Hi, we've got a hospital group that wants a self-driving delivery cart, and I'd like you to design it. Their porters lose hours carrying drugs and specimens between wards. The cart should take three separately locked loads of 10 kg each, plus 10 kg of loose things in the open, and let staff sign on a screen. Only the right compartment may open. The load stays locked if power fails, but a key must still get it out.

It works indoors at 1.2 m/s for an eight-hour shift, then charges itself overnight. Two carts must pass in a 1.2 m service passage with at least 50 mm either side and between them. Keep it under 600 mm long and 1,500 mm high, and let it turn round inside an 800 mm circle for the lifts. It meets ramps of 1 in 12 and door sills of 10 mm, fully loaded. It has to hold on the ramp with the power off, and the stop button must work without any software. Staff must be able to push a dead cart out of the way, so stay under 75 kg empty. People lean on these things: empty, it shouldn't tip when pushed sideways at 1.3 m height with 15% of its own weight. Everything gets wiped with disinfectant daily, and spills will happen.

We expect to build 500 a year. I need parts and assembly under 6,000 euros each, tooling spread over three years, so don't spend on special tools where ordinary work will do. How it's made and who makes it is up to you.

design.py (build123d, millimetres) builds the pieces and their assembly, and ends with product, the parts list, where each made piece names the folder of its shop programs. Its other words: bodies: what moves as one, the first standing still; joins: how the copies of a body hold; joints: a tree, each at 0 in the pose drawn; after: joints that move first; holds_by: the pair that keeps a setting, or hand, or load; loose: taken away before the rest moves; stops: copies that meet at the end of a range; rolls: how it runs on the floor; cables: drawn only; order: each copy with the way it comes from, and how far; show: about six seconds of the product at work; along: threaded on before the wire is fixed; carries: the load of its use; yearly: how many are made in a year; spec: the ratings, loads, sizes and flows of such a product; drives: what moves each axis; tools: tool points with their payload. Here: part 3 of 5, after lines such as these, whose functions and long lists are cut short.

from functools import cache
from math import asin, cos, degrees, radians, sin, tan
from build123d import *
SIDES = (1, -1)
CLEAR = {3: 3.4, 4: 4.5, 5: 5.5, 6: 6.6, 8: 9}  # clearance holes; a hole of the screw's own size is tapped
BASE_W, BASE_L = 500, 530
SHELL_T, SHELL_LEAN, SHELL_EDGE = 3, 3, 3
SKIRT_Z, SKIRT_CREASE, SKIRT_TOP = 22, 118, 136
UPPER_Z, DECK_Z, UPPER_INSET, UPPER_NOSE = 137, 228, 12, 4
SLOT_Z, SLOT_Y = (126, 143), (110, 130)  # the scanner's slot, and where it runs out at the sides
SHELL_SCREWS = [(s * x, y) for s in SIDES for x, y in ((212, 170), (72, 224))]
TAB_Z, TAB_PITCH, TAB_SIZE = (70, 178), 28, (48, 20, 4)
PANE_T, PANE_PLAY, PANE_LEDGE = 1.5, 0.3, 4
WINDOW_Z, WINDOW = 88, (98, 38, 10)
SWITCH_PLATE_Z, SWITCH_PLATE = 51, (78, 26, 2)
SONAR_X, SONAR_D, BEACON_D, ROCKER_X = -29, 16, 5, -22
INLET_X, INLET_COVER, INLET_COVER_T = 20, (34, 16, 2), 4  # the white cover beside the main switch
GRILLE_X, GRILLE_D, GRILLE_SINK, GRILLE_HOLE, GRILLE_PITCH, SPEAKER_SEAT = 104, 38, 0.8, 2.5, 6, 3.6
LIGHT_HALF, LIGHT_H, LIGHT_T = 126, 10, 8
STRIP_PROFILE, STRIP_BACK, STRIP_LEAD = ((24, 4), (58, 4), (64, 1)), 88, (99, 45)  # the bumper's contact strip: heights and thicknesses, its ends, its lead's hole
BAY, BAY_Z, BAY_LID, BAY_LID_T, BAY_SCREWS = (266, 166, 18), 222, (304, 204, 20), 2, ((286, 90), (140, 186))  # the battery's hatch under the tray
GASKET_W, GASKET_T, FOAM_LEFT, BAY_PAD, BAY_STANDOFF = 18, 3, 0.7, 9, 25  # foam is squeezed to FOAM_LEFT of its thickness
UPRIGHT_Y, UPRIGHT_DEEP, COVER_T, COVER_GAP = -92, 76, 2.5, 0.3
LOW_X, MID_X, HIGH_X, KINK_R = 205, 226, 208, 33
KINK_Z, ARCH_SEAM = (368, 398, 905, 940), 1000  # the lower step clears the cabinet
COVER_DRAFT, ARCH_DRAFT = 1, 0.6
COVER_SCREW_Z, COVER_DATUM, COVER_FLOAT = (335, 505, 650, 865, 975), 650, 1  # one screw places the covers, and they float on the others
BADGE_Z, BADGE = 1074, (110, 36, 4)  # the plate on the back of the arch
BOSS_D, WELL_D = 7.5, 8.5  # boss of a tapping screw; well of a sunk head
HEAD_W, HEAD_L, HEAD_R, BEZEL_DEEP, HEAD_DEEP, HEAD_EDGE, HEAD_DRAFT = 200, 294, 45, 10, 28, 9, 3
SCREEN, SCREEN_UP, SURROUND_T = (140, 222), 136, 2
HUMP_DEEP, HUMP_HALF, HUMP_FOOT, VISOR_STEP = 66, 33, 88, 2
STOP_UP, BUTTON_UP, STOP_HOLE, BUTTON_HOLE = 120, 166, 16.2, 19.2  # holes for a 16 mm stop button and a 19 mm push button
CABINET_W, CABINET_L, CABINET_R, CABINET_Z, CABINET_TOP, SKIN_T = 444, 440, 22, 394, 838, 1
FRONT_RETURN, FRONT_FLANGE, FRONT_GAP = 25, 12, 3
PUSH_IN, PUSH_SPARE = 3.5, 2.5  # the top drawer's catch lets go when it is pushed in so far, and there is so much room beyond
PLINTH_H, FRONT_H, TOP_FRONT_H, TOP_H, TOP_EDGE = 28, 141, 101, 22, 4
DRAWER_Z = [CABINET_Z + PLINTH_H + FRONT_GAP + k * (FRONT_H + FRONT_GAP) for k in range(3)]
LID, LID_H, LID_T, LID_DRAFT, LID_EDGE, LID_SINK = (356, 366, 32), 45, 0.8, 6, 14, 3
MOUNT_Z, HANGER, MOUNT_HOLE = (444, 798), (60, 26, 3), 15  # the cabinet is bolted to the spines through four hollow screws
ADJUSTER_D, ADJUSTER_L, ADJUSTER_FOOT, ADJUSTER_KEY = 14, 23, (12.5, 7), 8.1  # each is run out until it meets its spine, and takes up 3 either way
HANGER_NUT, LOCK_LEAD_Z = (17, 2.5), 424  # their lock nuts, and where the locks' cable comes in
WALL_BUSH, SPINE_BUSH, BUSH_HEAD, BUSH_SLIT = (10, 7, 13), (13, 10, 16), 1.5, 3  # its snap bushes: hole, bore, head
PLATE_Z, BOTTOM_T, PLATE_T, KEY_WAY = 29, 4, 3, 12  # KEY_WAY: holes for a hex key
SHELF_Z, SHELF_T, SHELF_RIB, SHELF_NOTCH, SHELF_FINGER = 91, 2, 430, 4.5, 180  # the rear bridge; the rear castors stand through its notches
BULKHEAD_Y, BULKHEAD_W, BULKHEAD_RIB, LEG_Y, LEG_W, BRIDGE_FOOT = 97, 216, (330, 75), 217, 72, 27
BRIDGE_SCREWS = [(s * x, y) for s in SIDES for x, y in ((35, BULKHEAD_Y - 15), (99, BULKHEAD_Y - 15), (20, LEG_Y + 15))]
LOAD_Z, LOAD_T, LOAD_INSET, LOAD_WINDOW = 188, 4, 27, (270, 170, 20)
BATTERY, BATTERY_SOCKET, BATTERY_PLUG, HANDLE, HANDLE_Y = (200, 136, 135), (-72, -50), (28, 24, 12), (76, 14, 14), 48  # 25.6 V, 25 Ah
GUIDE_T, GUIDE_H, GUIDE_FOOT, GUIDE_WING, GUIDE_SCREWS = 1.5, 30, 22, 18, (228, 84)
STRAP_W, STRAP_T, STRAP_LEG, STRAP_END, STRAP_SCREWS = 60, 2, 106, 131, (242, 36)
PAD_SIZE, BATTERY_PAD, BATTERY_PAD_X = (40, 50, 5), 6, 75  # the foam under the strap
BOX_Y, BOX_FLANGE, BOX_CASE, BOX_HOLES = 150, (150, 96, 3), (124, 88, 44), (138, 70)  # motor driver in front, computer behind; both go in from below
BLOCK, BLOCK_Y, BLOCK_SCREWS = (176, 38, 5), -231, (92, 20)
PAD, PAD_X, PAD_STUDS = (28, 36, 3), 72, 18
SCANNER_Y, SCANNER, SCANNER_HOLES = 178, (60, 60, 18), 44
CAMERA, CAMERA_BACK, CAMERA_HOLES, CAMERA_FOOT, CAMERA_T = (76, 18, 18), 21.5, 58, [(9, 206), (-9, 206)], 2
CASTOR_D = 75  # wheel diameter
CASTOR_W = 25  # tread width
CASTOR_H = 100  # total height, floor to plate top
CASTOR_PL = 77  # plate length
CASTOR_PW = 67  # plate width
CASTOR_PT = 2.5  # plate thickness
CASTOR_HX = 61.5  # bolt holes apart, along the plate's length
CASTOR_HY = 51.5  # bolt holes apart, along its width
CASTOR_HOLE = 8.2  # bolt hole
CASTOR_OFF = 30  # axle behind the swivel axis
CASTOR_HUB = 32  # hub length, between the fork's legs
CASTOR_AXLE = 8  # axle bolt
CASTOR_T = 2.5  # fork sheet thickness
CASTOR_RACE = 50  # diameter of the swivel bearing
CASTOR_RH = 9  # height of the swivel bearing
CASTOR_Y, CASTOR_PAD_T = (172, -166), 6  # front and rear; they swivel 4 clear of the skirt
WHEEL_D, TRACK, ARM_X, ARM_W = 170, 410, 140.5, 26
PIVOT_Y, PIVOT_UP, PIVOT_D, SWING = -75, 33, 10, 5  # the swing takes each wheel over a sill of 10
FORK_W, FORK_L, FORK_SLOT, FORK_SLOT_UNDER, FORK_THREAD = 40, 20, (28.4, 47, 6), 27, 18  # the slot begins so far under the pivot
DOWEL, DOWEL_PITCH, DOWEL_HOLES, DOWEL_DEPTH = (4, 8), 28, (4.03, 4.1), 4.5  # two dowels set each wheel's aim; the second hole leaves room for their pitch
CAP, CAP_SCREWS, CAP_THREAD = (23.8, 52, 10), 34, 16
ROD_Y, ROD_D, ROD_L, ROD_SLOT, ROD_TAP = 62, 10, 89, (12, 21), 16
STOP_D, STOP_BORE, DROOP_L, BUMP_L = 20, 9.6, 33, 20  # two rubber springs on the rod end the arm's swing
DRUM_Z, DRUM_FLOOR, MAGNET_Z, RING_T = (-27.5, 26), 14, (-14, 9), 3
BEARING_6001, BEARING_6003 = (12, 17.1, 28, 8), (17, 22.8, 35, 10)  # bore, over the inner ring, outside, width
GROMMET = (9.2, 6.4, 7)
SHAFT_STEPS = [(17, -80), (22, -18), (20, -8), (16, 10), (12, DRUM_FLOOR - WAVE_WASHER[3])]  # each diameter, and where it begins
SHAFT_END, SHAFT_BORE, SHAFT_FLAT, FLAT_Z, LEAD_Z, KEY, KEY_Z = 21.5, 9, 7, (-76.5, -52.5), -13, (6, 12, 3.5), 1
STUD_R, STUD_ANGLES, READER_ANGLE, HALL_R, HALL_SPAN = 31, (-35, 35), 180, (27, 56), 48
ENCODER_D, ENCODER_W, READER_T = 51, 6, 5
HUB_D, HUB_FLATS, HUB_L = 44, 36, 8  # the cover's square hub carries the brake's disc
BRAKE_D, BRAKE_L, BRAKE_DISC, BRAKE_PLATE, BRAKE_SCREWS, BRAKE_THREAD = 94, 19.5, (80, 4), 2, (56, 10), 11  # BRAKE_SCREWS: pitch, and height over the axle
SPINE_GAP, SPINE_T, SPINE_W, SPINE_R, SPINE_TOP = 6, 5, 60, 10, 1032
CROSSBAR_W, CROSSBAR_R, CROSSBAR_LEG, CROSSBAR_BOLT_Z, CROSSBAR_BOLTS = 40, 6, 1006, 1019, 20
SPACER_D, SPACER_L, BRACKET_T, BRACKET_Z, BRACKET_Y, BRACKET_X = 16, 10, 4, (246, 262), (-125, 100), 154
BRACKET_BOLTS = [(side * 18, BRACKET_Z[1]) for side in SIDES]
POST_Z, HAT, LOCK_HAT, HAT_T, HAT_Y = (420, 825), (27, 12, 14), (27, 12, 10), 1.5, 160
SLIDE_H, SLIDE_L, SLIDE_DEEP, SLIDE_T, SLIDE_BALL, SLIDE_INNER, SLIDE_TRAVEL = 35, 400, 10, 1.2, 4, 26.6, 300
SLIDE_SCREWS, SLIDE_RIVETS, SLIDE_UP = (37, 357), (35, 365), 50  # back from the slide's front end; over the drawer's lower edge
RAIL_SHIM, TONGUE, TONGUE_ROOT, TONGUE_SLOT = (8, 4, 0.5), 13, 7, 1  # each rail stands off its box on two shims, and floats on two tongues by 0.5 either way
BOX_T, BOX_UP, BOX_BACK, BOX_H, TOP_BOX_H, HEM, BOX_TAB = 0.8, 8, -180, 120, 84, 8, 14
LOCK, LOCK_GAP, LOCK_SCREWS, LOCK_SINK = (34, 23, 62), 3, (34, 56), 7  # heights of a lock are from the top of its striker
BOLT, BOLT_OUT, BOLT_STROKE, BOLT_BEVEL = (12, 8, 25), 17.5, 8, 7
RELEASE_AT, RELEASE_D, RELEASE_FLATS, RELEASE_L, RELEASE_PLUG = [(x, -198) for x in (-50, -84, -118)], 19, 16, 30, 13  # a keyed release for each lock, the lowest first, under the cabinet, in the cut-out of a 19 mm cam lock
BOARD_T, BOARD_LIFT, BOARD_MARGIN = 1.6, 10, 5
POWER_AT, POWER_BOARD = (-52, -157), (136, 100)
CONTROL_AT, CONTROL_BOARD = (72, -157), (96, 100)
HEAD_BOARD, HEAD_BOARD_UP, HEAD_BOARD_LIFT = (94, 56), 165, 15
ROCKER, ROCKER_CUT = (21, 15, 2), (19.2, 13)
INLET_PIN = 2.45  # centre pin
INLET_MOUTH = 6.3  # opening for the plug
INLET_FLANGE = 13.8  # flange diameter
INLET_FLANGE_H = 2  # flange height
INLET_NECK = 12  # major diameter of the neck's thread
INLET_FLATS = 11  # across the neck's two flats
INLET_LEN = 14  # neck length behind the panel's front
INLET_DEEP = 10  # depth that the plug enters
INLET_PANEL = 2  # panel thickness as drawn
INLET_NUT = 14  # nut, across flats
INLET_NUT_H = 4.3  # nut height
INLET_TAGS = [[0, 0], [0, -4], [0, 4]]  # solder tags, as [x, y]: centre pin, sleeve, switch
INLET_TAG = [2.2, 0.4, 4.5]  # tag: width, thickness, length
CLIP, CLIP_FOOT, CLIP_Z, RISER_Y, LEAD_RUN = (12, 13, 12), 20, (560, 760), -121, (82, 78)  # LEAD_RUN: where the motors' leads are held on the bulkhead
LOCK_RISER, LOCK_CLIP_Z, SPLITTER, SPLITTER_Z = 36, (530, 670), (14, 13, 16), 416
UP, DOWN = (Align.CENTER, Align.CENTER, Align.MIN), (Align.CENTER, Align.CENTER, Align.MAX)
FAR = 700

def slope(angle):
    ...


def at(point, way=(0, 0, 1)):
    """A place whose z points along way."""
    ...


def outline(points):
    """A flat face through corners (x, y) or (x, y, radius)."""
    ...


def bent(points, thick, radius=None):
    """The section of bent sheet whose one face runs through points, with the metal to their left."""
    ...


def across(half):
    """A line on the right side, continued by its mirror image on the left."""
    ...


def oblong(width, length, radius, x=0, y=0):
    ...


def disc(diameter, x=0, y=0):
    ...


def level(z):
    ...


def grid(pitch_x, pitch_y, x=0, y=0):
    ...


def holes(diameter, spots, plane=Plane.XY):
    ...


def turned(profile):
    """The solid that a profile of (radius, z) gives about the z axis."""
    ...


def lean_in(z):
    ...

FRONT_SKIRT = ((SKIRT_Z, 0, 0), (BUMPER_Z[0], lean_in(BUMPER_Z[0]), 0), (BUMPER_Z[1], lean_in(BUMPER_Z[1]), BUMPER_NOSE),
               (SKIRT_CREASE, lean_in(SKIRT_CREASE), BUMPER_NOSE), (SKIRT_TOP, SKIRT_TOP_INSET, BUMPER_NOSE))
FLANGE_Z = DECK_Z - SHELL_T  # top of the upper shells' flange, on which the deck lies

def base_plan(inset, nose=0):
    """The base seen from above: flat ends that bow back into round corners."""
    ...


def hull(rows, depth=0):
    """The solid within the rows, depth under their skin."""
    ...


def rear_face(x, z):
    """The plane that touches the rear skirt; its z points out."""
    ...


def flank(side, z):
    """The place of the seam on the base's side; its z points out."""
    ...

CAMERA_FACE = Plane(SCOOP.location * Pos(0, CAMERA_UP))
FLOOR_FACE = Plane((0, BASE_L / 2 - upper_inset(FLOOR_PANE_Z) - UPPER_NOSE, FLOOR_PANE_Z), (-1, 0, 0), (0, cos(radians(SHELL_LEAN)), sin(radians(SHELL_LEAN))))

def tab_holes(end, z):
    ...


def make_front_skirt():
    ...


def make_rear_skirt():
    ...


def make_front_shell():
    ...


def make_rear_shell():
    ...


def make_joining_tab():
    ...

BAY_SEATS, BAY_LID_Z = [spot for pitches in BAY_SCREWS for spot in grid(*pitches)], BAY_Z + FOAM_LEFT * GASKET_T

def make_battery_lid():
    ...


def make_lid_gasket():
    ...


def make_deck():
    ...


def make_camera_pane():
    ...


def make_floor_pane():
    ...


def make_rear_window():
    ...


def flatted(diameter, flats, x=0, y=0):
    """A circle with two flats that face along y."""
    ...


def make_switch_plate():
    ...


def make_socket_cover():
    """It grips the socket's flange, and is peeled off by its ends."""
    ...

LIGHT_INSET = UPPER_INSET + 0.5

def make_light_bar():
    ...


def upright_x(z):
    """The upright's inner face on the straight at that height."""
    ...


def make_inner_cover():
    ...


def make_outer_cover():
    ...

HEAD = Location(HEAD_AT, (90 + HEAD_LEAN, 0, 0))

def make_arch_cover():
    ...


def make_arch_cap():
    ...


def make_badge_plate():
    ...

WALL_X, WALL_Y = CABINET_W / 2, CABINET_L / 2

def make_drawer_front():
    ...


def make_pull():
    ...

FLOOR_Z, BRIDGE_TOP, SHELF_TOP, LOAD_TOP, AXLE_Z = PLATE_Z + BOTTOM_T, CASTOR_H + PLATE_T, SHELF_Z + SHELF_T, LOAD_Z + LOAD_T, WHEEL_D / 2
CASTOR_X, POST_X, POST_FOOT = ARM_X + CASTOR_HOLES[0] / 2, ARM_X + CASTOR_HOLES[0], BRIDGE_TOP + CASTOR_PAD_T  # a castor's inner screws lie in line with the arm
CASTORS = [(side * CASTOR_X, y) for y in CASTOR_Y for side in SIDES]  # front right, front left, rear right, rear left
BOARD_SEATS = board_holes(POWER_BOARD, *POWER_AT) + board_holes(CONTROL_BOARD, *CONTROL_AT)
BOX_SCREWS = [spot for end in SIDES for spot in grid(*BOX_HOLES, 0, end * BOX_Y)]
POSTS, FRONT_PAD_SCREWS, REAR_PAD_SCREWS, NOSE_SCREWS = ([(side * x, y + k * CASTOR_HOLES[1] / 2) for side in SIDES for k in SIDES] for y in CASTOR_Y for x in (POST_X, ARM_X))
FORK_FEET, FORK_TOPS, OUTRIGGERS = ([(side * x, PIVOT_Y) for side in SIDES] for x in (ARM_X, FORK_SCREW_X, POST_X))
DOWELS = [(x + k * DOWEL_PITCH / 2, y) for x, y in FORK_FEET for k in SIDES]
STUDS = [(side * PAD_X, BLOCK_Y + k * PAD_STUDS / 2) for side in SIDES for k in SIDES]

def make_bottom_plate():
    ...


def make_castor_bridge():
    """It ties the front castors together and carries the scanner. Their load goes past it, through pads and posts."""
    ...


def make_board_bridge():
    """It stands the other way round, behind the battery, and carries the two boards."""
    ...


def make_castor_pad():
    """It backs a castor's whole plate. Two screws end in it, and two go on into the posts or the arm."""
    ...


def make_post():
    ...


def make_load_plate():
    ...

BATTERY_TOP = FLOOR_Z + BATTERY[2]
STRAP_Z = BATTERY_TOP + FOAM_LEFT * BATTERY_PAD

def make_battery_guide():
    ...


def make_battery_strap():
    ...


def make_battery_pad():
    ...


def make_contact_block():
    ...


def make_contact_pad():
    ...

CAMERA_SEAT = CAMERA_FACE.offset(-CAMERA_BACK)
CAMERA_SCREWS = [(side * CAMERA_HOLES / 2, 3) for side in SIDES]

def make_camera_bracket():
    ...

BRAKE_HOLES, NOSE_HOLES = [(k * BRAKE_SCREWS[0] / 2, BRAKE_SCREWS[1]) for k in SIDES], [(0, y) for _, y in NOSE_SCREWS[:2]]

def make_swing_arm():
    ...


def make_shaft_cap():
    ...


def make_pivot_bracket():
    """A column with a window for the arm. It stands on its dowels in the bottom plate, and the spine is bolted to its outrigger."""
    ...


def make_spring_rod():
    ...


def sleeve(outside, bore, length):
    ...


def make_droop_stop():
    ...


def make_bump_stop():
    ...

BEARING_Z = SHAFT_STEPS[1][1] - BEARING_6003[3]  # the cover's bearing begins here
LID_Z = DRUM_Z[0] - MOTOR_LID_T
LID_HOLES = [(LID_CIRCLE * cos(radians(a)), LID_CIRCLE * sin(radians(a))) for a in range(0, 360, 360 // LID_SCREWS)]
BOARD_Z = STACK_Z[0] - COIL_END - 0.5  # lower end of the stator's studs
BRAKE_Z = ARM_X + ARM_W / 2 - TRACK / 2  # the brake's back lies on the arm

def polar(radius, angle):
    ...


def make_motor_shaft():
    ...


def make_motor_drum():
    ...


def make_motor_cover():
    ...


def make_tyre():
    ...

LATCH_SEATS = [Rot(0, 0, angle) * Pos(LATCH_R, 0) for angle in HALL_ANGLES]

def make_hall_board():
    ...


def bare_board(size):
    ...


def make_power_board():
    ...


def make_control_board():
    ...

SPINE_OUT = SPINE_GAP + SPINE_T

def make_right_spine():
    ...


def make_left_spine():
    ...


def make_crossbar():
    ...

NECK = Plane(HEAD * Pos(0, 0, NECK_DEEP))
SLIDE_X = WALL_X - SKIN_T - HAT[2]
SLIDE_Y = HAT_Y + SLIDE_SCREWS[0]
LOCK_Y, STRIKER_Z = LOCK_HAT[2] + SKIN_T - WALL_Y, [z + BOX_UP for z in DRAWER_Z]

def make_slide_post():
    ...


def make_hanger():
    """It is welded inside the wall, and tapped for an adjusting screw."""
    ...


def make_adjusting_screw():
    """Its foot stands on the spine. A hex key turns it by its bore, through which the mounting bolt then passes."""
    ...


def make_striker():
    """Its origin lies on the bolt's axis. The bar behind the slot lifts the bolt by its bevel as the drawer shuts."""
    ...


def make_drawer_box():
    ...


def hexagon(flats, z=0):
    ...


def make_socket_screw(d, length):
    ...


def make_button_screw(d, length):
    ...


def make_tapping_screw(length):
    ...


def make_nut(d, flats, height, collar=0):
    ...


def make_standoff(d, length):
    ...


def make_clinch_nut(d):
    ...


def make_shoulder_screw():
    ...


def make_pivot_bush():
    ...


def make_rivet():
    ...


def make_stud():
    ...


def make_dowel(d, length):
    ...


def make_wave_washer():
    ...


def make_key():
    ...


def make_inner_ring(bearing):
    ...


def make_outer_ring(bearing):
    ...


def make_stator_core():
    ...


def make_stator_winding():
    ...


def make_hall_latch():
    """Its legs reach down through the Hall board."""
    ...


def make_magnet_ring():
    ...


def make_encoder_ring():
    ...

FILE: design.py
def make_encoder_reader():
    with BuildPart() as reader:
        extrude(oblong(10, 16, 1.5, STUD_R), amount=READER_T)
        extrude(disc(3.2, STUD_R), amount=READER_T, mode=Mode.SUBTRACT)
    return reader.part


DISC_Z = BRAKE_Z + BRAKE_L - BRAKE_PLATE - BRAKE_DISC[1] - 0.1  # the brake is drawn open


def make_brake():
    """Coil, springs and armature in one body, and an end plate on three sleeves."""
    with BuildPart() as brake:
        extrude(level(BRAKE_Z) * disc(BRAKE_D), amount=BRAKE_L)
        extrude(level(DISC_Z - 0.1) * disc(BRAKE_D), amount=BRAKE_DISC[1] + 0.2, mode=Mode.SUBTRACT)
        extrude(holes(5, [polar(BRAKE_D / 2 - 3.5, angle) for angle in (0, 120, 240)], level(BRAKE_Z)), amount=BRAKE_L)
        extrude(level(LID_Z - HUB_L - 1) * disc(HUB_D + 6), amount=BRAKE_L, mode=Mode.SUBTRACT)
        extrude(level(BRAKE_Z) * disc(SHAFT_STEPS[0][0] + 0.1), amount=BRAKE_L, mode=Mode.SUBTRACT)
        extrude(holes(5, [(-up, y) for y, up in BRAKE_HOLES], level(BRAKE_Z)), amount=BRAKE_THREAD, mode=Mode.SUBTRACT)
    return brake.part


def make_brake_disc():
    with BuildPart() as rotor:
        with BuildSketch(level(DISC_Z)):
            Circle(BRAKE_DISC[0] / 2)
            RectangleRounded(HUB_FLATS + 0.08, HUB_FLATS + 0.08, 5, mode=Mode.SUBTRACT)
        extrude(amount=BRAKE_DISC[1])
    return rotor.part


# ---------------------------------------------------------------- bought castors, slides and locks

def make_castor_plate():
    with BuildPart() as plate:
        with Locations((0, 0, -CASTOR_PT / 2)):
            Box(CASTOR_PL, CASTOR_PW, CASTOR_PT)
        fillet(plate.edges().filter_by(Axis.Z), 2.5 * CASTOR_PT)
        with GridLocations(CASTOR_HX, CASTOR_HY, 2, 2):
            Hole(CASTOR_HOLE / 2)
        with Locations((0, 0, -CASTOR_PT)):  # upper ball race
            Cone(0.36 * CASTOR_RACE, 0.46 * CASTOR_RACE, 0.45 * CASTOR_RH, rotation=(180, 0, 0), align=(Align.CENTER, Align.CENTER, Align.MIN))
        floor = CASTOR_PT + CASTOR_RH + CASTOR_T
        with Locations((0, 0, -floor / 2 - 0.2)):  # king pin, riveted under the fork
            Cylinder(CASTOR_AXLE / 2 + 1, floor + 0.4 - CASTOR_PT)
        with Locations((0, 0, -floor - 0.2)):
            Cone(0.8 * CASTOR_AXLE + 1, 0.6 * CASTOR_AXLE, 0.3 * CASTOR_AXLE, rotation=(180, 0, 0), align=(Align.CENTER, Align.CENTER, Align.MIN))
        Cylinder(0.8 * CASTOR_AXLE, CASTOR_PT, mode=Mode.SUBTRACT)  # the pin's head lies sunk in the plate
    return plate.part


def make_castor_fork():
    top, axle = -CASTOR_PT - CASTOR_RH, CASTOR_D / 2 - CASTOR_H
    with BuildPart() as fork:
        with BuildSketch(Plane.YZ):  # bent sheet: a crown and two legs
            with Locations((0, top - CASTOR_H)):
                RectangleRounded(CASTOR_HUB + 2 * CASTOR_T, 2 * CASTOR_H, 2.5 * CASTOR_T)
                RectangleRounded(CASTOR_HUB, 2 * CASTOR_H - 2 * CASTOR_T, 1.5 * CASTOR_T, mode=Mode.SUBTRACT)
        extrude(amount=2 * CASTOR_D, both=True)
        with BuildSketch(Plane.XZ):  # outline from the side
            with Locations((-CASTOR_OFF, axle)):
                Circle(1.3 * CASTOR_AXLE)
            with Locations((0, top - CASTOR_RH / 2)):
                Rectangle(CASTOR_RACE, CASTOR_RH)
            make_hull()
        extrude(amount=CASTOR_D, both=True, mode=Mode.INTERSECT)
        with Locations((0, 0, top)):  # lower ball race
            Cone(CASTOR_RACE / 2, 0.46 * CASTOR_RACE, 0.5 * CASTOR_RH, align=(Align.CENTER, Align.CENTER, Align.MIN))
        with Locations((0, 0, top)):
            Cylinder(CASTOR_AXLE / 2 + 1.1, 3 * CASTOR_RH, mode=Mode.SUBTRACT)
        with Locations(Location((-CASTOR_OFF, 0, axle), (90, 0, 0))):
            Cylinder(CASTOR_AXLE / 2, CASTOR_HUB + 2 * CASTOR_T + 1.6 * CASTOR_AXLE)
        for side in (-1, 1):  # bolt head and nut
            with BuildSketch(Plane((-CASTOR_OFF, side * (CASTOR_HUB / 2 + CASTOR_T), axle), (1, 0, 0), (0, side, 0))):
                RegularPolygon(0.8 * CASTOR_AXLE, 6, major_radius=False)
            extrude(amount=0.65 * CASTOR_AXLE)
    return fork.part


def make_castor_wheel():
    with BuildPart() as wheel:
        with Locations(Location((-CASTOR_OFF, 0, CASTOR_D / 2 - CASTOR_H), (90, 0, 0))):
            Cylinder(CASTOR_D / 2, CASTOR_W)
        fillet(wheel.edges().filter_by(GeomType.CIRCLE), 0.16 * CASTOR_W)
        for side in (-1, 1):
            with Locations(Location((-CASTOR_OFF, side * CASTOR_W / 2, CASTOR_D / 2 - CASTOR_H), (90, 0, 0))):
                Cylinder(0.38 * CASTOR_D, 0.06 * CASTOR_W, mode=Mode.SUBTRACT)  # the rim lies in from the tread
                Cylinder(0.33 * CASTOR_D, 0.6 * CASTOR_W, mode=Mode.SUBTRACT)
        with Locations(Location((-CASTOR_OFF, 0, CASTOR_D / 2 - CASTOR_H), (90, 0, 0))):
            Cylinder(0.9 * CASTOR_AXLE + 2, CASTOR_HUB - 0.4)
            Cylinder(CASTOR_AXLE / 2 + 0.1, 2 * CASTOR_HUB, mode=Mode.SUBTRACT)
    return wheel.part


BALL_ROW, BALL_Z = (SLIDE_H + SLIDE_INNER - 2 * SLIDE_T) / 4, 5.8


def slide_rail(half, ball, back):
    """A channel from x = back to 0, with a ball track along each edge."""
    with BuildPart() as rail:
        extrude(Plane.YZ * outline(across(half)), amount=back, dir=(1, 0, 0))
        extrude(holes(ball, [(side * BALL_ROW, BALL_Z) for side in SIDES], Plane.YZ), amount=back, mode=Mode.SUBTRACT)
    return rail.part


def make_cabinet_rail():
    edge, lip = SLIDE_H / 2, SLIDE_DEEP - 0.8
    half = [(edge - SLIDE_T, SLIDE_T), (edge - SLIDE_T, lip - SLIDE_T), (edge - SLIDE_T - 1.5, lip - SLIDE_T), (edge - SLIDE_T - 1.5, lip), (edge, lip), (edge, 0, SLIDE_T)]
    with BuildPart() as rail:
        add(slide_rail(half, SLIDE_BALL, -SLIDE_L))
        extrude(holes(SLIDE_BALL, [(side * BALL_ROW, BALL_Z) for side in SIDES], Plane.YZ.offset(-6)), amount=-SLIDE_L / 4)  # the rows of balls
        with Locations((SLIDE_T / 2 - SLIDE_L, 0, 0)):
            Box(SLIDE_T, SLIDE_H / 3, SLIDE_DEEP - 2, align=UP)  # back stop
        extrude(holes(4.3, [(-x, 0) for x in SLIDE_SCREWS]), amount=SLIDE_T, mode=Mode.SUBTRACT)
    return rail.part


def drawer_rail(room):
    """room: how far it stands from the back stop when the drawer is shut."""
    edge, lip = SLIDE_INNER / 2, 3.2
    half = [(edge - SLIDE_T, SLIDE_DEEP - SLIDE_T), (edge - SLIDE_T, lip), (edge, lip), (edge, SLIDE_DEEP, SLIDE_T)]
    with BuildPart() as rail:
        add(slide_rail(half, SLIDE_BALL + 0.1, SLIDE_T + room - SLIDE_L))
        extrude(holes(4.2, [(-x, 0) for x in SLIDE_RIVETS]), amount=SLIDE_DEEP, mode=Mode.SUBTRACT)
    return rail.part


def make_drawer_rail():
    return drawer_rail(1.8)


def make_top_drawer_rail():
    return drawer_rail(PUSH_IN)


def make_interlock_bar():
    """It stands between two slides, and keeps the others shut while one is open."""
    with BuildPart() as bar:
        Box(2.4, 9.5, FRONT_H + FRONT_GAP - SLIDE_H, align=UP)
    return bar.part


BOLT_Z = LOCK_GAP - BOLT_STROKE  # the thrown bolt's tip


def make_drawer_lock():
    width, depth, height = LOCK
    with BuildPart() as lock:
        extrude(level(LOCK_GAP) * oblong(width, depth, 2, 0, depth / 2), amount=height)
        extrude(oblong(BOLT[0] + 0.2, BOLT[1] + 0.2, 1, 0, BOLT_OUT), amount=LOCK_GAP + BOLT[2], mode=Mode.SUBTRACT)
        extrude(holes(CLEAR[4], [(0, up) for up in LOCK_SCREWS], Plane.XZ), amount=-depth, mode=Mode.SUBTRACT)
        extrude(holes(WELL_D, [(0, up) for up in LOCK_SCREWS], Plane.XZ.offset(-depth)), amount=LOCK_SINK, mode=Mode.SUBTRACT)
    return lock.part

def make_lock_bolt():
    with BuildPart() as bolt:
        extrude(level(BOLT_Z) * oblong(*BOLT[:2], 1.5, 0, BOLT_OUT), amount=BOLT[2])
        front = BOLT_OUT + BOLT[1] / 2
        extrude(Plane.YZ * outline([(front - BOLT_BEVEL, BOLT_Z), (front, BOLT_Z), (front, BOLT_Z + BOLT_BEVEL)]), amount=BOLT[0], both=True, mode=Mode.SUBTRACT)  # the bevel faces the drawer
    return bolt.part


def make_release_barrel():
    """The key goes in from +z. A cam in its closed end pulls the cable of one lock."""
    with BuildPart() as barrel:
        extrude(flatted(RELEASE_D, RELEASE_FLATS), amount=RELEASE_L, dir=(0, 0, -1))
        add(turned([(0, 0), (RELEASE_D / 2 + 2, 0), (RELEASE_D / 2 + 2, 1.5), (RELEASE_D / 2 + 1, 2.5), (0, 2.5)]))
        Cylinder(RELEASE_PLUG / 2 + 0.05, 2 * (RELEASE_L - 6), mode=Mode.SUBTRACT)
    return barrel.part


def make_release_plug():
    with BuildPart() as cylinder:
        with Locations((0, 0, 2.5)):
            Cylinder(RELEASE_PLUG / 2, RELEASE_L - 3.6, align=DOWN)
            Box(2.3, 7.8, 16.5, align=DOWN, mode=Mode.SUBTRACT)  # keyway
    return cylinder.part


# ---------------------------------------------------------------- bought electrics

BOX_PORT_Z, SOCKET, PLUG = 31, (12, 10, 8), (14, 14, 22)  # the sockets of driver and computer, over their flange's underside, and the angled plugs in them
PORTS = range(-50, 51, 20)
DRIVER_PORTS = dict(zip(("left motor", "left sensors", "supply", "control", "right sensors", "right motor"), PORTS))
COMPUTER_PORTS = dict(zip(("floor camera", "supply", "control", "head", "camera", "scanner"), PORTS))


def make_battery():
    length, width, height = HANDLE
    with BuildPart() as pack:
        Box(*BATTERY, align=UP)
        fillet(pack.edges(), 4)
        for end in SIDES:
            extrude(Plane.XZ.offset(end * HANDLE_Y) * bent(across([(length / 2, BATTERY[2]), (length / 2, BATTERY[2] + height)]), 3, 5), amount=width / 2, both=True)  # handles
        with Locations((*BATTERY_SOCKET, BATTERY[2])):
            Box(*SOCKET, align=DOWN, mode=Mode.SUBTRACT)
    return pack.part


@cache
def make_plug(size):
    with BuildPart() as body:
        extrude(oblong(*size[:2], 2), amount=size[2])
        Box(*SOCKET, align=DOWN)
    return body.part


def flanged_box(facing):
    """A finned case on a flange, with a row of sockets on the side that faces the battery."""
    width, length, height = BOX_CASE
    with BuildPart() as case:
        extrude(oblong(*BOX_FLANGE[:2], 3), amount=BOX_FLANGE[2])
        extrude(holes(CLEAR[4], grid(*BOX_HOLES)), amount=BOX_FLANGE[2], mode=Mode.SUBTRACT)
        extrude(oblong(width, length, 3), amount=height)
        with Locations(*[(x, 0, height) for x in range(-54, 55, 9)]):
            Box(5, length, 10, mode=Mode.SUBTRACT)
        with Locations(*[(x, facing * length / 2, BOX_PORT_Z) for x in PORTS]):
            Box(SOCKET[0], 2 * SOCKET[2], SOCKET[1], mode=Mode.SUBTRACT)
    return case.part


def make_motor_driver():
    return flanged_box(-1)


def make_computer():
    return flanged_box(1)


def make_bumper_strip():
    with BuildPart() as strip:
        add(hull(tuple((z, lean_in(z) - thick, 0) for z, thick in STRIP_PROFILE)))
        add(hull(FRONT_SKIRT), mode=Mode.SUBTRACT)
        with Locations((0, STRIP_BACK - FAR / 2)):
            Box(FAR, FAR, FAR, mode=Mode.SUBTRACT)
    return strip.part


def make_scanner():
    width, length, height = SCANNER
    with BuildPart() as scanner:
        extrude(oblong(width, length, 8), amount=height)
        add(turned([(0, height), (27, height), (25, height + 27, 5), (0, height + 27)]))  # the window, level with the slot
        extrude(holes(3, grid(SCANNER_HOLES, SCANNER_HOLES)), amount=7, mode=Mode.SUBTRACT)
    return scanner.part


def make_depth_camera():
    with BuildPart() as camera:
        extrude(oblong(*CAMERA[:2], 4), amount=CAMERA[2])
        extrude(holes(8, [(x, 0) for x in (-25, 0, 25)], level(CAMERA[2])), amount=-1, mode=Mode.SUBTRACT)
        extrude(holes(3, CAMERA_SCREWS), amount=6, mode=Mode.SUBTRACT)
    return camera.part


def make_sonar():
    return turned([(0, -18), (SONAR_D / 2, -18), (SONAR_D / 2, 0), (SONAR_D / 2 + 2, 0), (SONAR_D / 2 + 1.5, 1.2), (SONAR_D / 2 - 1.5, 1.2), (SONAR_D / 2 - 1.5, 0.6), (0, 0.6)])


def make_dock_receiver():
    return turned([(0, -6), (4.5, -6), (4.5, 0), (BEACON_D / 2, 0), (BEACON_D / 2, PANE_T + 1.5, 1.4), (0, PANE_T + 1.5)])


def make_speaker():
    return turned([(0, -5.5), (8.5, -5.5), (8.5, -3.5), (16.5, -3.5), (17, -1.2), (20, -1.2), (20, 0), (17.4, 0), (16, -0.7), (6, -2.4), (0, -1.2)])


def make_light_strip():
    with BuildPart() as strip:
        extrude(base_plan(LIGHT_INSET + LIGHT_T), amount=LIGHT_H - 2)
        extrude(base_plan(LIGHT_INSET + LIGHT_T + 1.6), amount=LIGHT_H, mode=Mode.SUBTRACT)
        with Locations((0, -BASE_L / 2)):
            Box(2 * (LIGHT_HALF - 16), 100, 50, mode=Mode.INTERSECT)
    return strip.part


def make_rocker_housing():
    length, width = ROCKER_CUT
    with BuildPart() as housing:
        extrude(oblong(*ROCKER[:2], 1), amount=ROCKER[2])
        Box(length - 0.3, width - 0.3, 12.5, align=DOWN)
        for side in SIDES:  # snap wedges
            extrude(Plane.XZ * outline([(side * (length / 2 - 0.2), -PANE_T), (side * (length / 2 + 0.55), -PANE_T - 0.3), (side * (length / 2 - 0.2), -8)]), amount=3, both=True)
        with Locations((0, 0, -4.6)):
            Box(length - 2.3, width - 1.7, 10, align=UP, mode=Mode.SUBTRACT)
        extrude(Plane.XZ * disc(1.3, 0, 1), amount=width / 2 - 0.4, both=True, mode=Mode.SUBTRACT)
        with Locations((0, 0, -12.5), (7, 0, -12.5)):
            Box(0.8, 4.8, 7.5, align=DOWN)
    return housing.part


def make_rocker():
    reach = ROCKER_CUT[0] / 2 - 1.3
    with BuildPart() as rocker:
        extrude(Plane.XZ * disc(2 * reach, 0, 1), amount=ROCKER_CUT[1] / 2 - 1, both=True)
        extrude(Plane.XZ * outline([(-reach, -2.4), (reach, 0.4), (reach, 5.3), (0, 2.3), (-reach, 2.3)]), amount=ROCKER_CUT[1], both=True, mode=Mode.INTERSECT)
        extrude(Plane.XZ * disc(1.2, 0, 1), amount=ROCKER_CUT[1] / 2 - 0.45, both=True)
    return rocker.part


def make_inlet_body():
    with BuildPart() as body:
        Cylinder(INLET_NECK / 2, INLET_LEN, align=(Align.CENTER, Align.CENTER, Align.MAX))
        Box(INLET_NECK, INLET_FLATS, 2 * INLET_LEN, mode=Mode.INTERSECT)  # two flats keep it from turning
        Cylinder(INLET_FLANGE / 2, INLET_FLANGE_H, align=(Align.CENTER, Align.CENTER, Align.MIN))
        chamfer(body.edges().group_by(Axis.Z)[-1], 0.5)
        with Locations((0, 0, INLET_FLANGE_H)):
            Cylinder(INLET_MOUTH / 2, INLET_DEEP, align=(Align.CENTER, Align.CENTER, Align.MAX), mode=Mode.SUBTRACT)
    return body.part


def make_inlet_metal():
    wide, thick, long = INLET_TAG
    with BuildPart() as metal:
        with Locations((0, 0, INLET_FLANGE_H - INLET_DEEP)):
            Cylinder(INLET_PIN / 2, INLET_DEEP - 1, align=(Align.CENTER, Align.CENTER, Align.MIN))
        fillet(metal.edges().group_by(Axis.Z)[-1], 0.3 * INLET_PIN)
        for x, y in INLET_TAGS:
            with Locations((x, y, -INLET_LEN - long / 2)):
                Box(wide, thick, long)
            with Locations(Location((x, y, -INLET_LEN - 0.65 * long), (90, 0, 0))):
                Cylinder(0.28 * wide, 2, mode=Mode.SUBTRACT)  # wire eye
    return metal.part


def make_inlet_nut():
    with BuildPart() as nut:
        with BuildSketch(Plane.XY.offset(-INLET_PANEL)):
            RegularPolygon(INLET_NUT / 2, 6, major_radius=False, rotation=30)
            Circle(INLET_NECK / 2 + 0.02, mode=Mode.SUBTRACT)
        extrude(amount=-INLET_NUT_H)
    return nut.part


def make_stop_body():
    return turned([(0, -9.5), (8, -9.5), (8, 0), (10, 0), (10, 5, 1.2), (6.7, 5), (6.7, 0), (0, 0)])


def make_stop_head():
    return turned([(0, 4.2), (6.56, 4.2), (6.56, 13), (15, 13, 1.5), (15, 27, 7), (0, 27)])


NUT_SEAT = 2  # the buttons' nuts are drawn for a panel so thick


def make_stop_nut():
    with BuildPart() as nut:
        with Locations((0, 0, -NUT_SEAT)):
            Cylinder(10, 4, align=DOWN)
            with PolarLocations(10, 12):
                Cylinder(1, 4, align=DOWN, mode=Mode.SUBTRACT)
            Hole(8)
    return nut.part


def make_button_nut():
    with BuildPart() as nut:
        extrude(hexagon(22, -NUT_SEAT), amount=-3)
        Hole(9.54)
    return nut.part


def make_stop_contacts():
    with BuildPart() as contacts:
        extrude(level(-9.5) * oblong(20, 20, 2), amount=-6)
        with Locations((0, 0, -15.5)):
            with GridLocations(8.8, 0, 2, 1):
                Box(8.5, 17.8, 12.5, align=DOWN)
        with Locations(*[(x, y, -28) for x, y in grid(8.8, 13.3)]):
            Box(2.8, 0.5, 6, align=DOWN)
    return contacts.part


def make_button_body():
    with BuildPart() as body:
        add(turned([(0, -30), (8.5, -30), (8.5, -16), (9.5, -16), (9.5, 0), (11, 0), (11, 1.2), (10.2, 2), (7.35, 2), (7.35, -3.1), (0, -3.1)]))
        with Locations(*[(x, 0, -30) for x in (-4.75, 0, 4.75)]):
            Box(0.5, 2.8, 7, align=DOWN)
    return body.part


def make_button():
    return turned([(0, -0.5), (7.25, -0.5), (7.25, 2.3, 0.25), (0, 2.3)])


def make_display():
    with BuildPart() as display:
        extrude(oblong(*SCREEN, 3, 0, SCREEN_UP), amount=SURROUND_T + COVER_T)
        extrude(level(SURROUND_T + COVER_T) * oblong(SCREEN[0] + 12, SCREEN[1] + 12, 3, 0, SCREEN_UP), amount=4.5)
    return display.part


HEAD_PORT = (22, 23)  # supply on the left, network on the right


def make_head_computer():
    with BuildPart() as board:
        add(bare_board(HEAD_BOARD))
        with Locations((0, -6, BOARD_T)):
            Box(34, 30, 8, align=UP)  # the processor's heat sink
        with Locations(*[(x, -6, BOARD_T + 8) for x in range(-12, 13, 6)]):
            Box(3, 30, 10, mode=Mode.SUBTRACT)
        with Locations(*[(side * HEAD_PORT[0], HEAD_PORT[1], -2) for side in SIDES]):
            Box(14, 10, 4)
    return board.part


def make_cable_clip():
    width, height, length = CLIP
    with BuildPart() as clip:
        with BuildSketch(Plane.XZ):
            add(oblong(width, height, 2, 0, height / 2))
            add(oblong(width - 2, height - 2, 1, 0, height / 2), mode=Mode.SUBTRACT)
            with Locations((-width / 2, 0)):
                Rectangle(CLIP_FOOT, 1, align=(Align.MIN, Align.MIN))
        extrude(amount=length / 2, both=True)
    return clip.part


def snap_bush(sizes, panel):
    """Its head lies under the panel, and its barb over it. It is slit, so that it goes round a cable and gives in its hole."""
    (hole, bore, head), face = (size / 2 for size in sizes), panel / 2
    with BuildPart() as bush:
        add(turned([(bore, -face - BUSH_HEAD), (head, -face - BUSH_HEAD, 0.8), (head, -face), (hole - 0.05, -face), (hole - 0.05, face + 0.1), (hole + 0.35, face + 0.1),
                    (hole - 0.5, face + 2.5), (bore, face + 2.5)]))
        with Locations((0, head)):
            Box(BUSH_SLIT, 2 * head, FAR, mode=Mode.SUBTRACT)
    return bush.part


def make_wall_grommet():
    return snap_bush(WALL_BUSH, SKIN_T)


def make_spine_grommet():
    return snap_bush(SPINE_BUSH, SPINE_T)


def make_lead_splitter():
    with BuildPart() as splitter:
        extrude(oblong(*SPLITTER[:2], 2, 0, SPLITTER[1] / 2), amount=SPLITTER[2])
    return splitter.part


def make_antenna():
    with BuildPart() as antenna:
        extrude(oblong(40, 12, 1), amount=0.8)
    return antenna.part


# ---------------------------------------------------------------- places

X, Y, Z = Vector(1, 0, 0), Vector(0, 1, 0), Vector(0, 0, 1)
TURNS = (Rot(0, 0, 0), Rot(0, 0, 180))  # right and left, or front and rear
OVER = Rot(180, 0, 0)
MOTORS = [turn * Location((TRACK / 2, 0, AXLE_Z), (0, 90, 0)) for turn in TURNS]
ON_STUDS = Pos(0, 0, BOARD_Z) * OVER
READER = Rot(0, 0, READER_ANGLE) * ON_STUDS
PIVOTS = [at((side * ARM_X, PIVOT_Y, AXLE_Z + PIVOT_UP), side * X) for side in SIDES]
RODS = [(side * ARM_X, ROD_Y) for side in SIDES]
ROD_TOP, CAP_Z = FLOOR_Z + ROD_L, AXLE_Z - SHAFT_FLAT - CAP[2]
SPRING_WASHER, PIVOT_WASHER, SEAL_WASHER, MOUNT_WASHER = (25, 6.4, 1.5), (16, 8.4, 1.6), (9, 4.3, 0.8), (12, 6.4, 1.6)
CASTOR_SEATS = [Location((x, y, CASTOR_H), (0, 0, 90)) for x, y in CASTORS]
CASTOR_PADS = [Pos(side * CASTOR_X, y, z) * turn for y, z, turns in zip(CASTOR_Y, (BRIDGE_TOP, CASTOR_H), (TURNS[::-1], TURNS)) for side, turn in zip(SIDES, turns)]
BLOCK_Z, BOARDS_Z = PLATE_Z - BLOCK[2], SHELF_TOP + BOARD_LIFT
FRONT_SEATS, REAR_SEATS = SHELL_SCREWS, [(x, -y) for x, y in SHELL_SCREWS]
WINDOW_FACE, SWITCH_FACE, SPEAKER_FACE = rear_face(0, WINDOW_Z).location, rear_face(0, SWITCH_PLATE_Z).location, rear_face(GRILLE_X, WINDOW_Z).offset(-SPEAKER_SEAT).location
SONAR, BEACON, SWITCH = WINDOW_FACE * Pos(SONAR_X, 0), WINDOW_FACE * Pos(0, 0, -PANE_T), SWITCH_FACE * Pos(ROCKER_X, 0)
INLET_FACE = SWITCH_FACE * Pos(INLET_X, 0)
INLET, UPRIGHT, RELEASES = INLET_FACE * Rot(0, 0, 90), Pos(0, UPRIGHT_Y), [Pos(*spot, CABINET_Z + SKIN_T) * OVER for spot in RELEASE_AT]
ARCH_BACK = Location((0, UPRIGHT_Y - UPRIGHT_DEEP / 2 - (BADGE_Z - ARCH_SEAM) * slope(ARCH_DRAFT), BADGE_Z), (90 + ARCH_DRAFT, 0, 0))
STOP, BUTTON = HEAD * Pos(0, STOP_UP, HUMP_DEEP), HEAD * Pos(0, BUTTON_UP, HUMP_DEEP)
HEAD_COMPUTER = NECK.location * Pos(0, HEAD_BOARD_UP, -HEAD_BOARD_LIFT) * Rot(0, 180, 0)
ANTENNAS = [HEAD * Pos(side * 35, 45, HEAD_DEEP - COVER_T) * OVER for side in SIDES]
SPACERS = [at((side * (LOW_X + SPINE_GAP), UPRIGHT_Y + y, z), -side * X) for side in SIDES for y, z in BRACKET_BOLTS]
MOUNTS, HANGERS = ([Plane((side * x, UPRIGHT_Y, z), Y, -side * X).location for side in SIDES for z in MOUNT_Z] for x in (MID_X + SPINE_GAP, WALL_X - SKIN_T))
LOCK_POST, LOCKS = Pos(0, SKIN_T - WALL_Y, POST_Z[0]), [Pos(0, LOCK_Y, z) for z in STRIKER_Z]
BOX_Z, PORT_Y = PLATE_Z - BOX_FLANGE[2], BOX_Y - BOX_CASE[1] / 2
PLUGS = [Plane((x, end * PORT_Y, BOX_Z + BOX_PORT_Z), X, -end * Y).location for end in SIDES for x in PORTS]
CAMERAS = [Location(), Location((0, 0, LOAD_Z + LOAD_TOP), (0, 180, 0))]  # one looks up from the load plate; the other hangs under it and watches the floor
SLIDE_POSTS = [turn * Location((WALL_X - SKIN_T, end * HAT_Y, POST_Z[0]), (0, 0, 90)) for turn in TURNS for end in SIDES]
SLIDES = [Plane((side * SLIDE_X, SLIDE_Y, z + SLIDE_UP), Y, -side * X).location for z in DRAWER_Z for side in SIDES]
LID_AT = CABINET_TOP - LID_SINK + 0.1  # the press leaves its rim so much longer
PULLS = [Location((0, WALL_Y, z + FRONT_H / 2), (-90, 0, 0)) for z in DRAWER_Z[:2]] + [Location((0, 0, LID_AT + LID_H), (0, 0, 90))]
CLIPS = ([Plane((side * (MID_X + SPINE_OUT), RISER_Y, z), Y, side * X).location for side in SIDES for z in CLIP_Z]
         + [Plane((side * LEAD_RUN[0], BULKHEAD_Y, LEAD_RUN[1]), -Z, -Y).location for side in SIDES]
         + [Plane((LOCK_RISER, SKIN_T - WALL_Y, z), X, Y).location for z in LOCK_CLIP_Z])
PULL_GRIPS = (SKIN_T + BOX_T, SKIN_T + BOX_T, LID_T)


def on(z, spots, way=Z):
    """Places at one height."""
    return [at((x, y, z), way) for x, y in spots]


if __name__ == "__main__":
    castor_pad, post, pad, stud, tab = make_castor_pad(), make_post(), make_contact_pad(), make_stud(), make_joining_tab()
    castor_plate, castor_fork, castor_wheel = make_castor_plate(), make_castor_fork(), make_castor_wheel()
    arm, cap, bracket, bush, shoulder_screw = make_swing_arm(), make_shaft_cap(), make_pivot_bracket(), make_pivot_bush(), make_shoulder_screw()
    rod, droop_stop, bump_stop, hall_latch = make_spring_rod(), make_droop_stop(), make_bump_stop(), make_hall_latch()
    pivot_washer, spring_washer, lock_nut, spacer = sleeve(*PIVOT_WASHER), sleeve(*SPRING_WASHER), make_nut(8, 13, 6.8, 2.4), sleeve(SPACER_D, 8.4, SPACER_L)
    shaft, key, core, winding, hall_board, reader = make_motor_shaft(), make_key(), make_stator_core(), make_stator_winding(), make_hall_board(), make_encoder_reader()
    drum, magnets, motor_cover, encoder_ring, tyre = make_motor_drum(), make_magnet_ring(), make_motor_cover(), make_encoder_ring(), make_tyre()
    inner_6001, outer_6001, inner_6003, outer_6003 = (ring(bearing) for bearing in (BEARING_6001, BEARING_6003) for ring in (make_inner_ring, make_outer_ring))
    inner_cover, outer_cover, antenna = make_inner_cover(), make_outer_cover(), make_antenna()
    brake, brake_disc, wave_washer, guide, battery_pad = make_brake(), make_brake_disc(), make_wave_washer(), make_battery_guide(), make_battery_pad()
    camera_bracket, depth_camera, lock, bolt, striker = make_camera_bracket(), make_depth_camera(), make_drawer_lock(), make_lock_bolt(), make_striker()
    slide_post, hanger, adjuster, rivet, shim, clip = make_slide_post(), make_hanger(), make_adjusting_screw(), make_rivet(), sleeve(*RAIL_SHIM), make_cable_clip()
    cabinet_rail, lower_rail, top_rail, interlock_bar = make_cabinet_rail(), make_drawer_rail(), make_top_drawer_rail(), make_interlock_bar()
    drawer_front, drawer, pull = make_drawer_front(), make_drawer_box(), make_pull()

    assembly = Compound(children=[
        Location((0, 0, PLATE_Z)) * make_bottom_plate(),  # Bottom plate-1
        *[place * make_dowel(*DOWEL) for place in on(PLATE_Z, DOWELS)],  # Pivot dowel
        Location((0, BLOCK_Y, BLOCK_Z)) * make_contact_block(),  # Contact block-1
        *[Pos(side * PAD_X, BLOCK_Y, BLOCK_Z - PAD[2]) * pad for side in SIDES],  # Contact pad
        *[place * stud for place in on(BLOCK_Z - PAD[2], STUDS)],  # Pad stud
        *[place * make_nut(4, 7, 3.2) for place in on(PLATE_Z, STUDS)],  # Pad nut
        *[place * make_button_screw(4, 10) for place in on(BLOCK_Z, grid(*BLOCK_SCREWS, 0, BLOCK_Y), -Z)],  # Block screw
        Location((0, BOX_Y, BOX_Z)) * make_motor_driver(),  # Motor driver-1
        Location((0, -BOX_Y, BOX_Z)) * make_computer(),  # Navigation computer-1
        *[place * make_button_screw(4, 8) for place in on(BOX_Z, BOX_SCREWS, -Z)],  # Case screw
        *[place * make_plug(PLUG) for place in PLUGS],  # Angled plug
        Location() * make_castor_bridge(),  # Castor bridge-1
        TURNS[1] * make_board_bridge(),  # Board bridge-1
        *[turn * place * make_button_screw(4, 8) for turn, thick in zip(TURNS, (PLATE_T, SHELF_T)) for place in on(FLOOR_Z + thick, BRIDGE_SCREWS)],  # Bridge screw
        *[place * clip for place in CLIPS],  # Cable clip
        *[place * castor_plate for place in CASTOR_SEATS],  # Castor plate
        *[place * castor_fork for place in CASTOR_SEATS],  # Castor fork
        *[place * castor_wheel for place in CASTOR_SEATS],  # Castor wheel
        *[place * castor_pad for place in CASTOR_PADS],  # Castor pad
        *[place * make_button_screw(8, 12) for place in on(CASTOR_H - CASTOR_PT, FRONT_PAD_SCREWS + REAR_PAD_SCREWS, -Z)],  # Castor screw
        *[place * make_button_screw(8, 25) for place in on(CASTOR_H - CASTOR_PT, NOSE_SCREWS, -Z)],  # Arm screw
        Location((0, SCANNER_Y, BRIDGE_TOP)) * make_scanner(),  # Laser scanner-1
        *[place * make_button_screw(3, 8) for place in on(CASTOR_H, grid(SCANNER_HOLES, SCANNER_HOLES, 0, SCANNER_Y), -Z)],  # Scanner screw
        *[Pos(side * ARM_X, PIVOT_Y, FLOOR_Z) * turn * bracket for side, turn in zip(SIDES, TURNS)],  # Pivot bracket
        *[place * make_button_screw(8, 20) for place in on(PLATE_Z, FORK_FEET, -Z) + on(LOAD_TOP, FORK_TOPS)],  # Bracket screw
        *[Pos(side * ARM_X, 0, AXLE_Z) * arm for side in SIDES],  # Swing arm
        *[pivot * turn * Pos(0, 0, ARM_W / 2) * bush for pivot in PIVOTS for turn in (Rot(0, 0, 0), OVER)],  # Pivot bush
        *[pivot * Pos(0, 0, -FORK_W / 2) * shoulder_screw for pivot in PIVOTS],  # Pivot screw
        *[pivot * Pos(0, 0, -FORK_W / 2) * OVER * pivot_washer for pivot in PIVOTS],  # Pivot washer
        *[pivot * Pos(0, 0, -FORK_W / 2 - PIVOT_WASHER[2]) * OVER * lock_nut for pivot in PIVOTS],  # Pivot nut
        *[Pos(side * ARM_X, 0, CAP_Z) * cap for side in SIDES],  # Shaft cap
        *[place * make_socket_screw(6, 20) for place in on(CAP_Z, [(side * ARM_X, k * CAP_SCREWS / 2) for side in SIDES for k in SIDES], -Z)],  # Cap screw
        *[place * rod for place in on(FLOOR_Z, RODS)],  # Spring rod
        *[place * make_button_screw(6, 16) for place in on(PLATE_Z, RODS, -Z) + on(ROD_TOP + SPRING_WASHER[2], RODS)],  # Rod screw
        *[place * droop_stop for place in on(FLOOR_Z, RODS)],  # Droop stop
        *[place * bump_stop for place in on(ROD_TOP - BUMP_L, RODS)],  # Bump stop
        *[place * spring_washer for place in on(ROD_TOP, RODS)],  # Spring washer
        *[motor * shaft for motor in MOTORS],  # Motor shaft
        *[motor * place * sleeve(*GROMMET) for motor in MOTORS for place in (at((SHAFT_STEPS[1][0] / 2 - GROMMET[2], 0, LEAD_Z), X), at((0, 0, SHAFT_STEPS[0][1] - 2)))],  # Lead grommet
        *[motor * key for motor in MOTORS],  # Stator key
        *[motor * core for motor in MOTORS],  # Stator core
        *[motor * winding for motor in MOTORS],  # Stator winding
        *[motor * ON_STUDS * hall_board for motor in MOTORS],  # Hall board
        *[motor * seat * hall_latch for motor in MOTORS for seat in LATCH_SEATS],  # Hall latch
        *[motor * ON_STUDS * Pos(*polar(STUD_R, angle), BOARD_T) * make_button_screw(3, 6) for motor in MOTORS for angle in STUD_ANGLES],  # Hall screw
        *[motor * READER * reader for motor in MOTORS],  # Encoder reader
        *[motor * READER * Pos(STUD_R, 0, READER_T) * make_button_screw(3, 10) for motor in MOTORS],  # Reader screw
        *[motor * Pos(0, 0, SHAFT_STEPS[4][1]) * wave_washer for motor in MOTORS],  # Wave washer
        *[motor * Pos(0, 0, DRUM_FLOOR) * inner_6001 for motor in MOTORS],  # Drum bearing inner ring
        *[motor * Pos(0, 0, DRUM_FLOOR) * outer_6001 for motor in MOTORS],  # Drum bearing outer ring
        *[motor * Pos(0, 0, BEARING_Z) * inner_6003 for motor in MOTORS],  # Cover bearing inner ring
        *[motor * Pos(0, 0, BEARING_Z) * outer_6003 for motor in MOTORS],  # Cover bearing outer ring
        *[motor * drum for motor in MOTORS],  # Motor drum
        *[motor * magnets for motor in MOTORS],  # Magnet ring
        *[motor * motor_cover for motor in MOTORS],  # Motor cover
        *[motor * Pos(0, 0, SHAFT_STEPS[1][1] - ENCODER_W) * encoder_ring for motor in MOTORS],  # Encoder ring
        *[motor * place * make_button_screw(4, 10) for motor in MOTORS for place in on(LID_Z, LID_HOLES, -Z)],  # Motor screw
        *[motor * tyre for motor in MOTORS],  # Tyre
        *[motor * brake for motor in MOTORS],  # Brake
        *[motor * brake_disc for motor in MOTORS],  # Brake disc
        *[motor * at((-up, y, BRAKE_Z - ARM_W), -Z) * make_button_screw(5, 35) for motor in MOTORS for y, up in BRAKE_HOLES],  # Brake screw
        *[place * post for place in on(POST_FOOT, POSTS)],  # Post
        *[place * make_button_screw(8, 25) for place in on(CASTOR_H - CASTOR_PT, POSTS, -Z)],  # Post screw
        *[place * make_standoff(3, BOARD_LIFT) for place in on(SHELF_TOP, BOARD_SEATS)],  # Board standoff
        *[place * make_nut(3, 5.5, 2.4) for place in on(SHELF_Z, BOARD_SEATS, -Z)],  # Board nut
        Location((*POWER_AT, BOARDS_Z)) * make_power_board(),  # Power board-1
        Location((*CONTROL_AT, BOARDS_Z)) * make_control_board(),  # Control board-1
        *[place * make_button_screw(3, 6) for place in on(BOARDS_Z + BOARD_T, BOARD_SEATS)],  # Board screw
        *[turn * Pos(0, 0, FLOOR_Z) * guide for turn in TURNS],  # Battery guide
        *[place * make_button_screw(4, 6) for place in on(FLOOR_Z + GUIDE_T, grid(*GUIDE_SCREWS))],  # Guide screw
        Location((0, 0, FLOOR_Z)) * make_battery(),  # Battery-1
        Location((*BATTERY_SOCKET, BATTERY_TOP)) * make_plug(BATTERY_PLUG),  # Battery plug-1
        *[Pos(side * BATTERY_PAD_X, 0, STRAP_Z - BATTERY_PAD) * battery_pad for side in SIDES],  # Battery pad
        Location() * make_battery_strap(),  # Battery strap-1
        *[place * make_button_screw(4, 8) for place in on(LOAD_TOP + STRAP_T, grid(*STRAP_SCREWS))],  # Strap screw
        *[place * make_clinch_nut(4) for place in on(LOAD_Z, grid(*STRAP_SCREWS), -Z)],  # Strap nut
        Location((0, 0, LOAD_Z)) * make_load_plate(),  # Load plate-1
        *[place * camera_bracket for place in CAMERAS],  # Camera bracket
        *[place * make_button_screw(4, 12) for place in on(LOAD_TOP + CAMERA_T, CAMERA_FOOT)],  # Camera foot screw
        *[place * make_nut(4, 7, 3.2) for place in on(LOAD_Z - CAMERA_T, CAMERA_FOOT, -Z)],  # Camera foot nut
        *[place * CAMERA_SEAT.location * depth_camera for place in CAMERAS],  # Depth camera
        *[camera * CAMERA_SEAT.location * place * make_button_screw(3, 6) for camera in CAMERAS for place in on(-CAMERA_T, CAMERA_SCREWS, -Z)],  # Camera screw
        Location() * make_right_spine(),  # Right spine-1
        Location() * make_left_spine(),  # Left spine-1
        *[place * make_button_screw(8, 25) for place in on(LOAD_TOP + SPINE_T, POSTS + OUTRIGGERS)],  # Spine screw

        *[place * make_standoff(4, SLOT_Z[0] - SHELL_T - BRIDGE_TOP) for place in on(BRIDGE_TOP, FRONT_SEATS)],  # Front standoff
        *[place * make_standoff(4, SKIRT_TOP - SHELL_T - SHELF_TOP) for place in on(SHELF_TOP, REAR_SEATS)],  # Rear standoff
        *[place * make_standoff(4, FLANGE_Z - SHELL_T - LOAD_TOP) for place in on(LOAD_TOP, FRONT_SEATS + REAR_SEATS)],  # Deck standoff
        *[place * make_standoff(4, BAY_STANDOFF) for place in on(LOAD_TOP, BAY_SEATS)],  # Lid standoff
        *[place * make_nut(4, 7, 3.2) for place in on(CASTOR_H, FRONT_SEATS, -Z) + on(SHELF_Z, REAR_SEATS, -Z)],  # Skirt nut
        *[place * make_nut(4, 7, 3.2) for place in on(LOAD_Z, FRONT_SEATS + REAR_SEATS + BAY_SEATS, -Z)],  # Deck nut
        Location() * make_front_skirt(),  # Front skirt-1
        Location() * make_bumper_strip(),  # Bumper strip-1
        Location() * make_rear_skirt(),  # Rear skirt-1
        *[place * make_button_screw(4, 8) for place in on(SLOT_Z[0], FRONT_SEATS) + on(SKIRT_TOP, REAR_SEATS)],  # Skirt screw
        Location() * make_front_shell(),  # Front shell-1
        Location() * make_rear_shell(),  # Rear shell-1
        *[flank(side, z) * Pos(0, 0, -SHELL_T - TAB_SIZE[2]) * tab for z in TAB_Z for side in SIDES],  # Joining tab
        *[place * make_button_screw(4, 8) for z in TAB_Z for end in SIDES for place in tab_holes(end, z)],  # Tab screw
        Location() * make_deck(),  # Deck-1
        *[place * make_button_screw(4, 12) for place in on(DECK_Z, FRONT_SEATS + REAR_SEATS)],  # Deck screw
        Location((0, 0, BAY_Z)) * make_lid_gasket(),  # Lid gasket-1
        Location((0, 0, BAY_LID_Z)) * make_battery_lid(),  # Battery lid-1
        *[place * sleeve(*SEAL_WASHER) for place in on(BAY_LID_Z + BAY_LID_T, BAY_SEATS)],  # Seal washer
        *[place * make_button_screw(4, 16) for place in on(BAY_LID_Z + BAY_LID_T + SEAL_WASHER[2], BAY_SEATS)],  # Battery lid screw
        CAMERA_FACE.offset(-PANE_T).location * make_camera_pane(),  # Camera pane-1
        FLOOR_FACE.offset(-PANE_T).location * make_floor_pane(),  # Floor pane-1
        WINDOW_FACE * Pos(0, 0, -PANE_T) * make_rear_window(),  # Rear window-1
        SONAR * make_sonar(),  # Ultrasonic sensor-1
        BEACON * make_dock_receiver(),  # Dock receiver-1
        SWITCH_FACE * Pos(0, 0, -PANE_T) * make_switch_plate(),  # Switch plate-1
        SWITCH * make_rocker_housing(),  # Main switch-1
        SWITCH * make_rocker(),  # Main switch rocker-1
        INLET * make_inlet_body(),  # Supply socket body-1
        INLET * make_inlet_metal(),  # Supply socket contacts-1
        INLET * Pos(0, 0, INLET_PANEL - PANE_T) * make_inlet_nut(),  # Supply socket nut-1
        INLET_FACE * make_socket_cover(),  # Socket cover-1
        SPEAKER_FACE * make_speaker(),  # Loudspeaker-1
        Location((0, 0, SKIRT_TOP)) * make_light_bar(),  # Light bar-1
        Location((0, 0, SKIRT_TOP + 1)) * make_light_strip(),  # Light strip-1
        *[UPRIGHT * turn * inner_cover for turn in TURNS],  # Inner cover
        *[UPRIGHT * turn * outer_cover for turn in TURNS],  # Outer cover
        *[at((side * upright_x(z), UPRIGHT_Y, z), -side * X) * make_tapping_screw(22) for side in SIDES for z in COVER_SCREW_Z],  # Cover screw
        *[place * spacer for place in SPACERS],  # Spacer
        *[place * Pos(0, 0, SPACER_L + BRACKET_T) * make_button_screw(8, 20) for place in SPACERS],  # Tray bolt
        *[place * adjuster for place in MOUNTS],  # Adjusting screw
        *[place * Pos(0, 0, HANGER[2]) * make_nut(ADJUSTER_D, *HANGER_NUT) for place in HANGERS],  # Hanger nut
        *[place * Pos(0, 0, ADJUSTER_L) * sleeve(*MOUNT_WASHER) for place in MOUNTS],  # Mounting washer
        *[place * Pos(0, 0, ADJUSTER_L + MOUNT_WASHER[2]) * make_button_screw(6, 30) for place in MOUNTS],  # Mounting bolt
        UPRIGHT * make_arch_cover(),  # Arch cover-1
        ARCH_BACK * make_badge_plate(),  # Badge plate-1
        UPRIGHT * make_crossbar(),  # Crossbar-1
        UPRIGHT * make_arch_cap(),  # Arch cap-1
        *[at((side * (HIGH_X + SPINE_OUT + SPINE_T), UPRIGHT_Y + k * CROSSBAR_BOLTS / 2, CROSSBAR_BOLT_Z), side * X) * make_button_screw(5, 10) for side in SIDES for k in SIDES],  # Crossbar screw
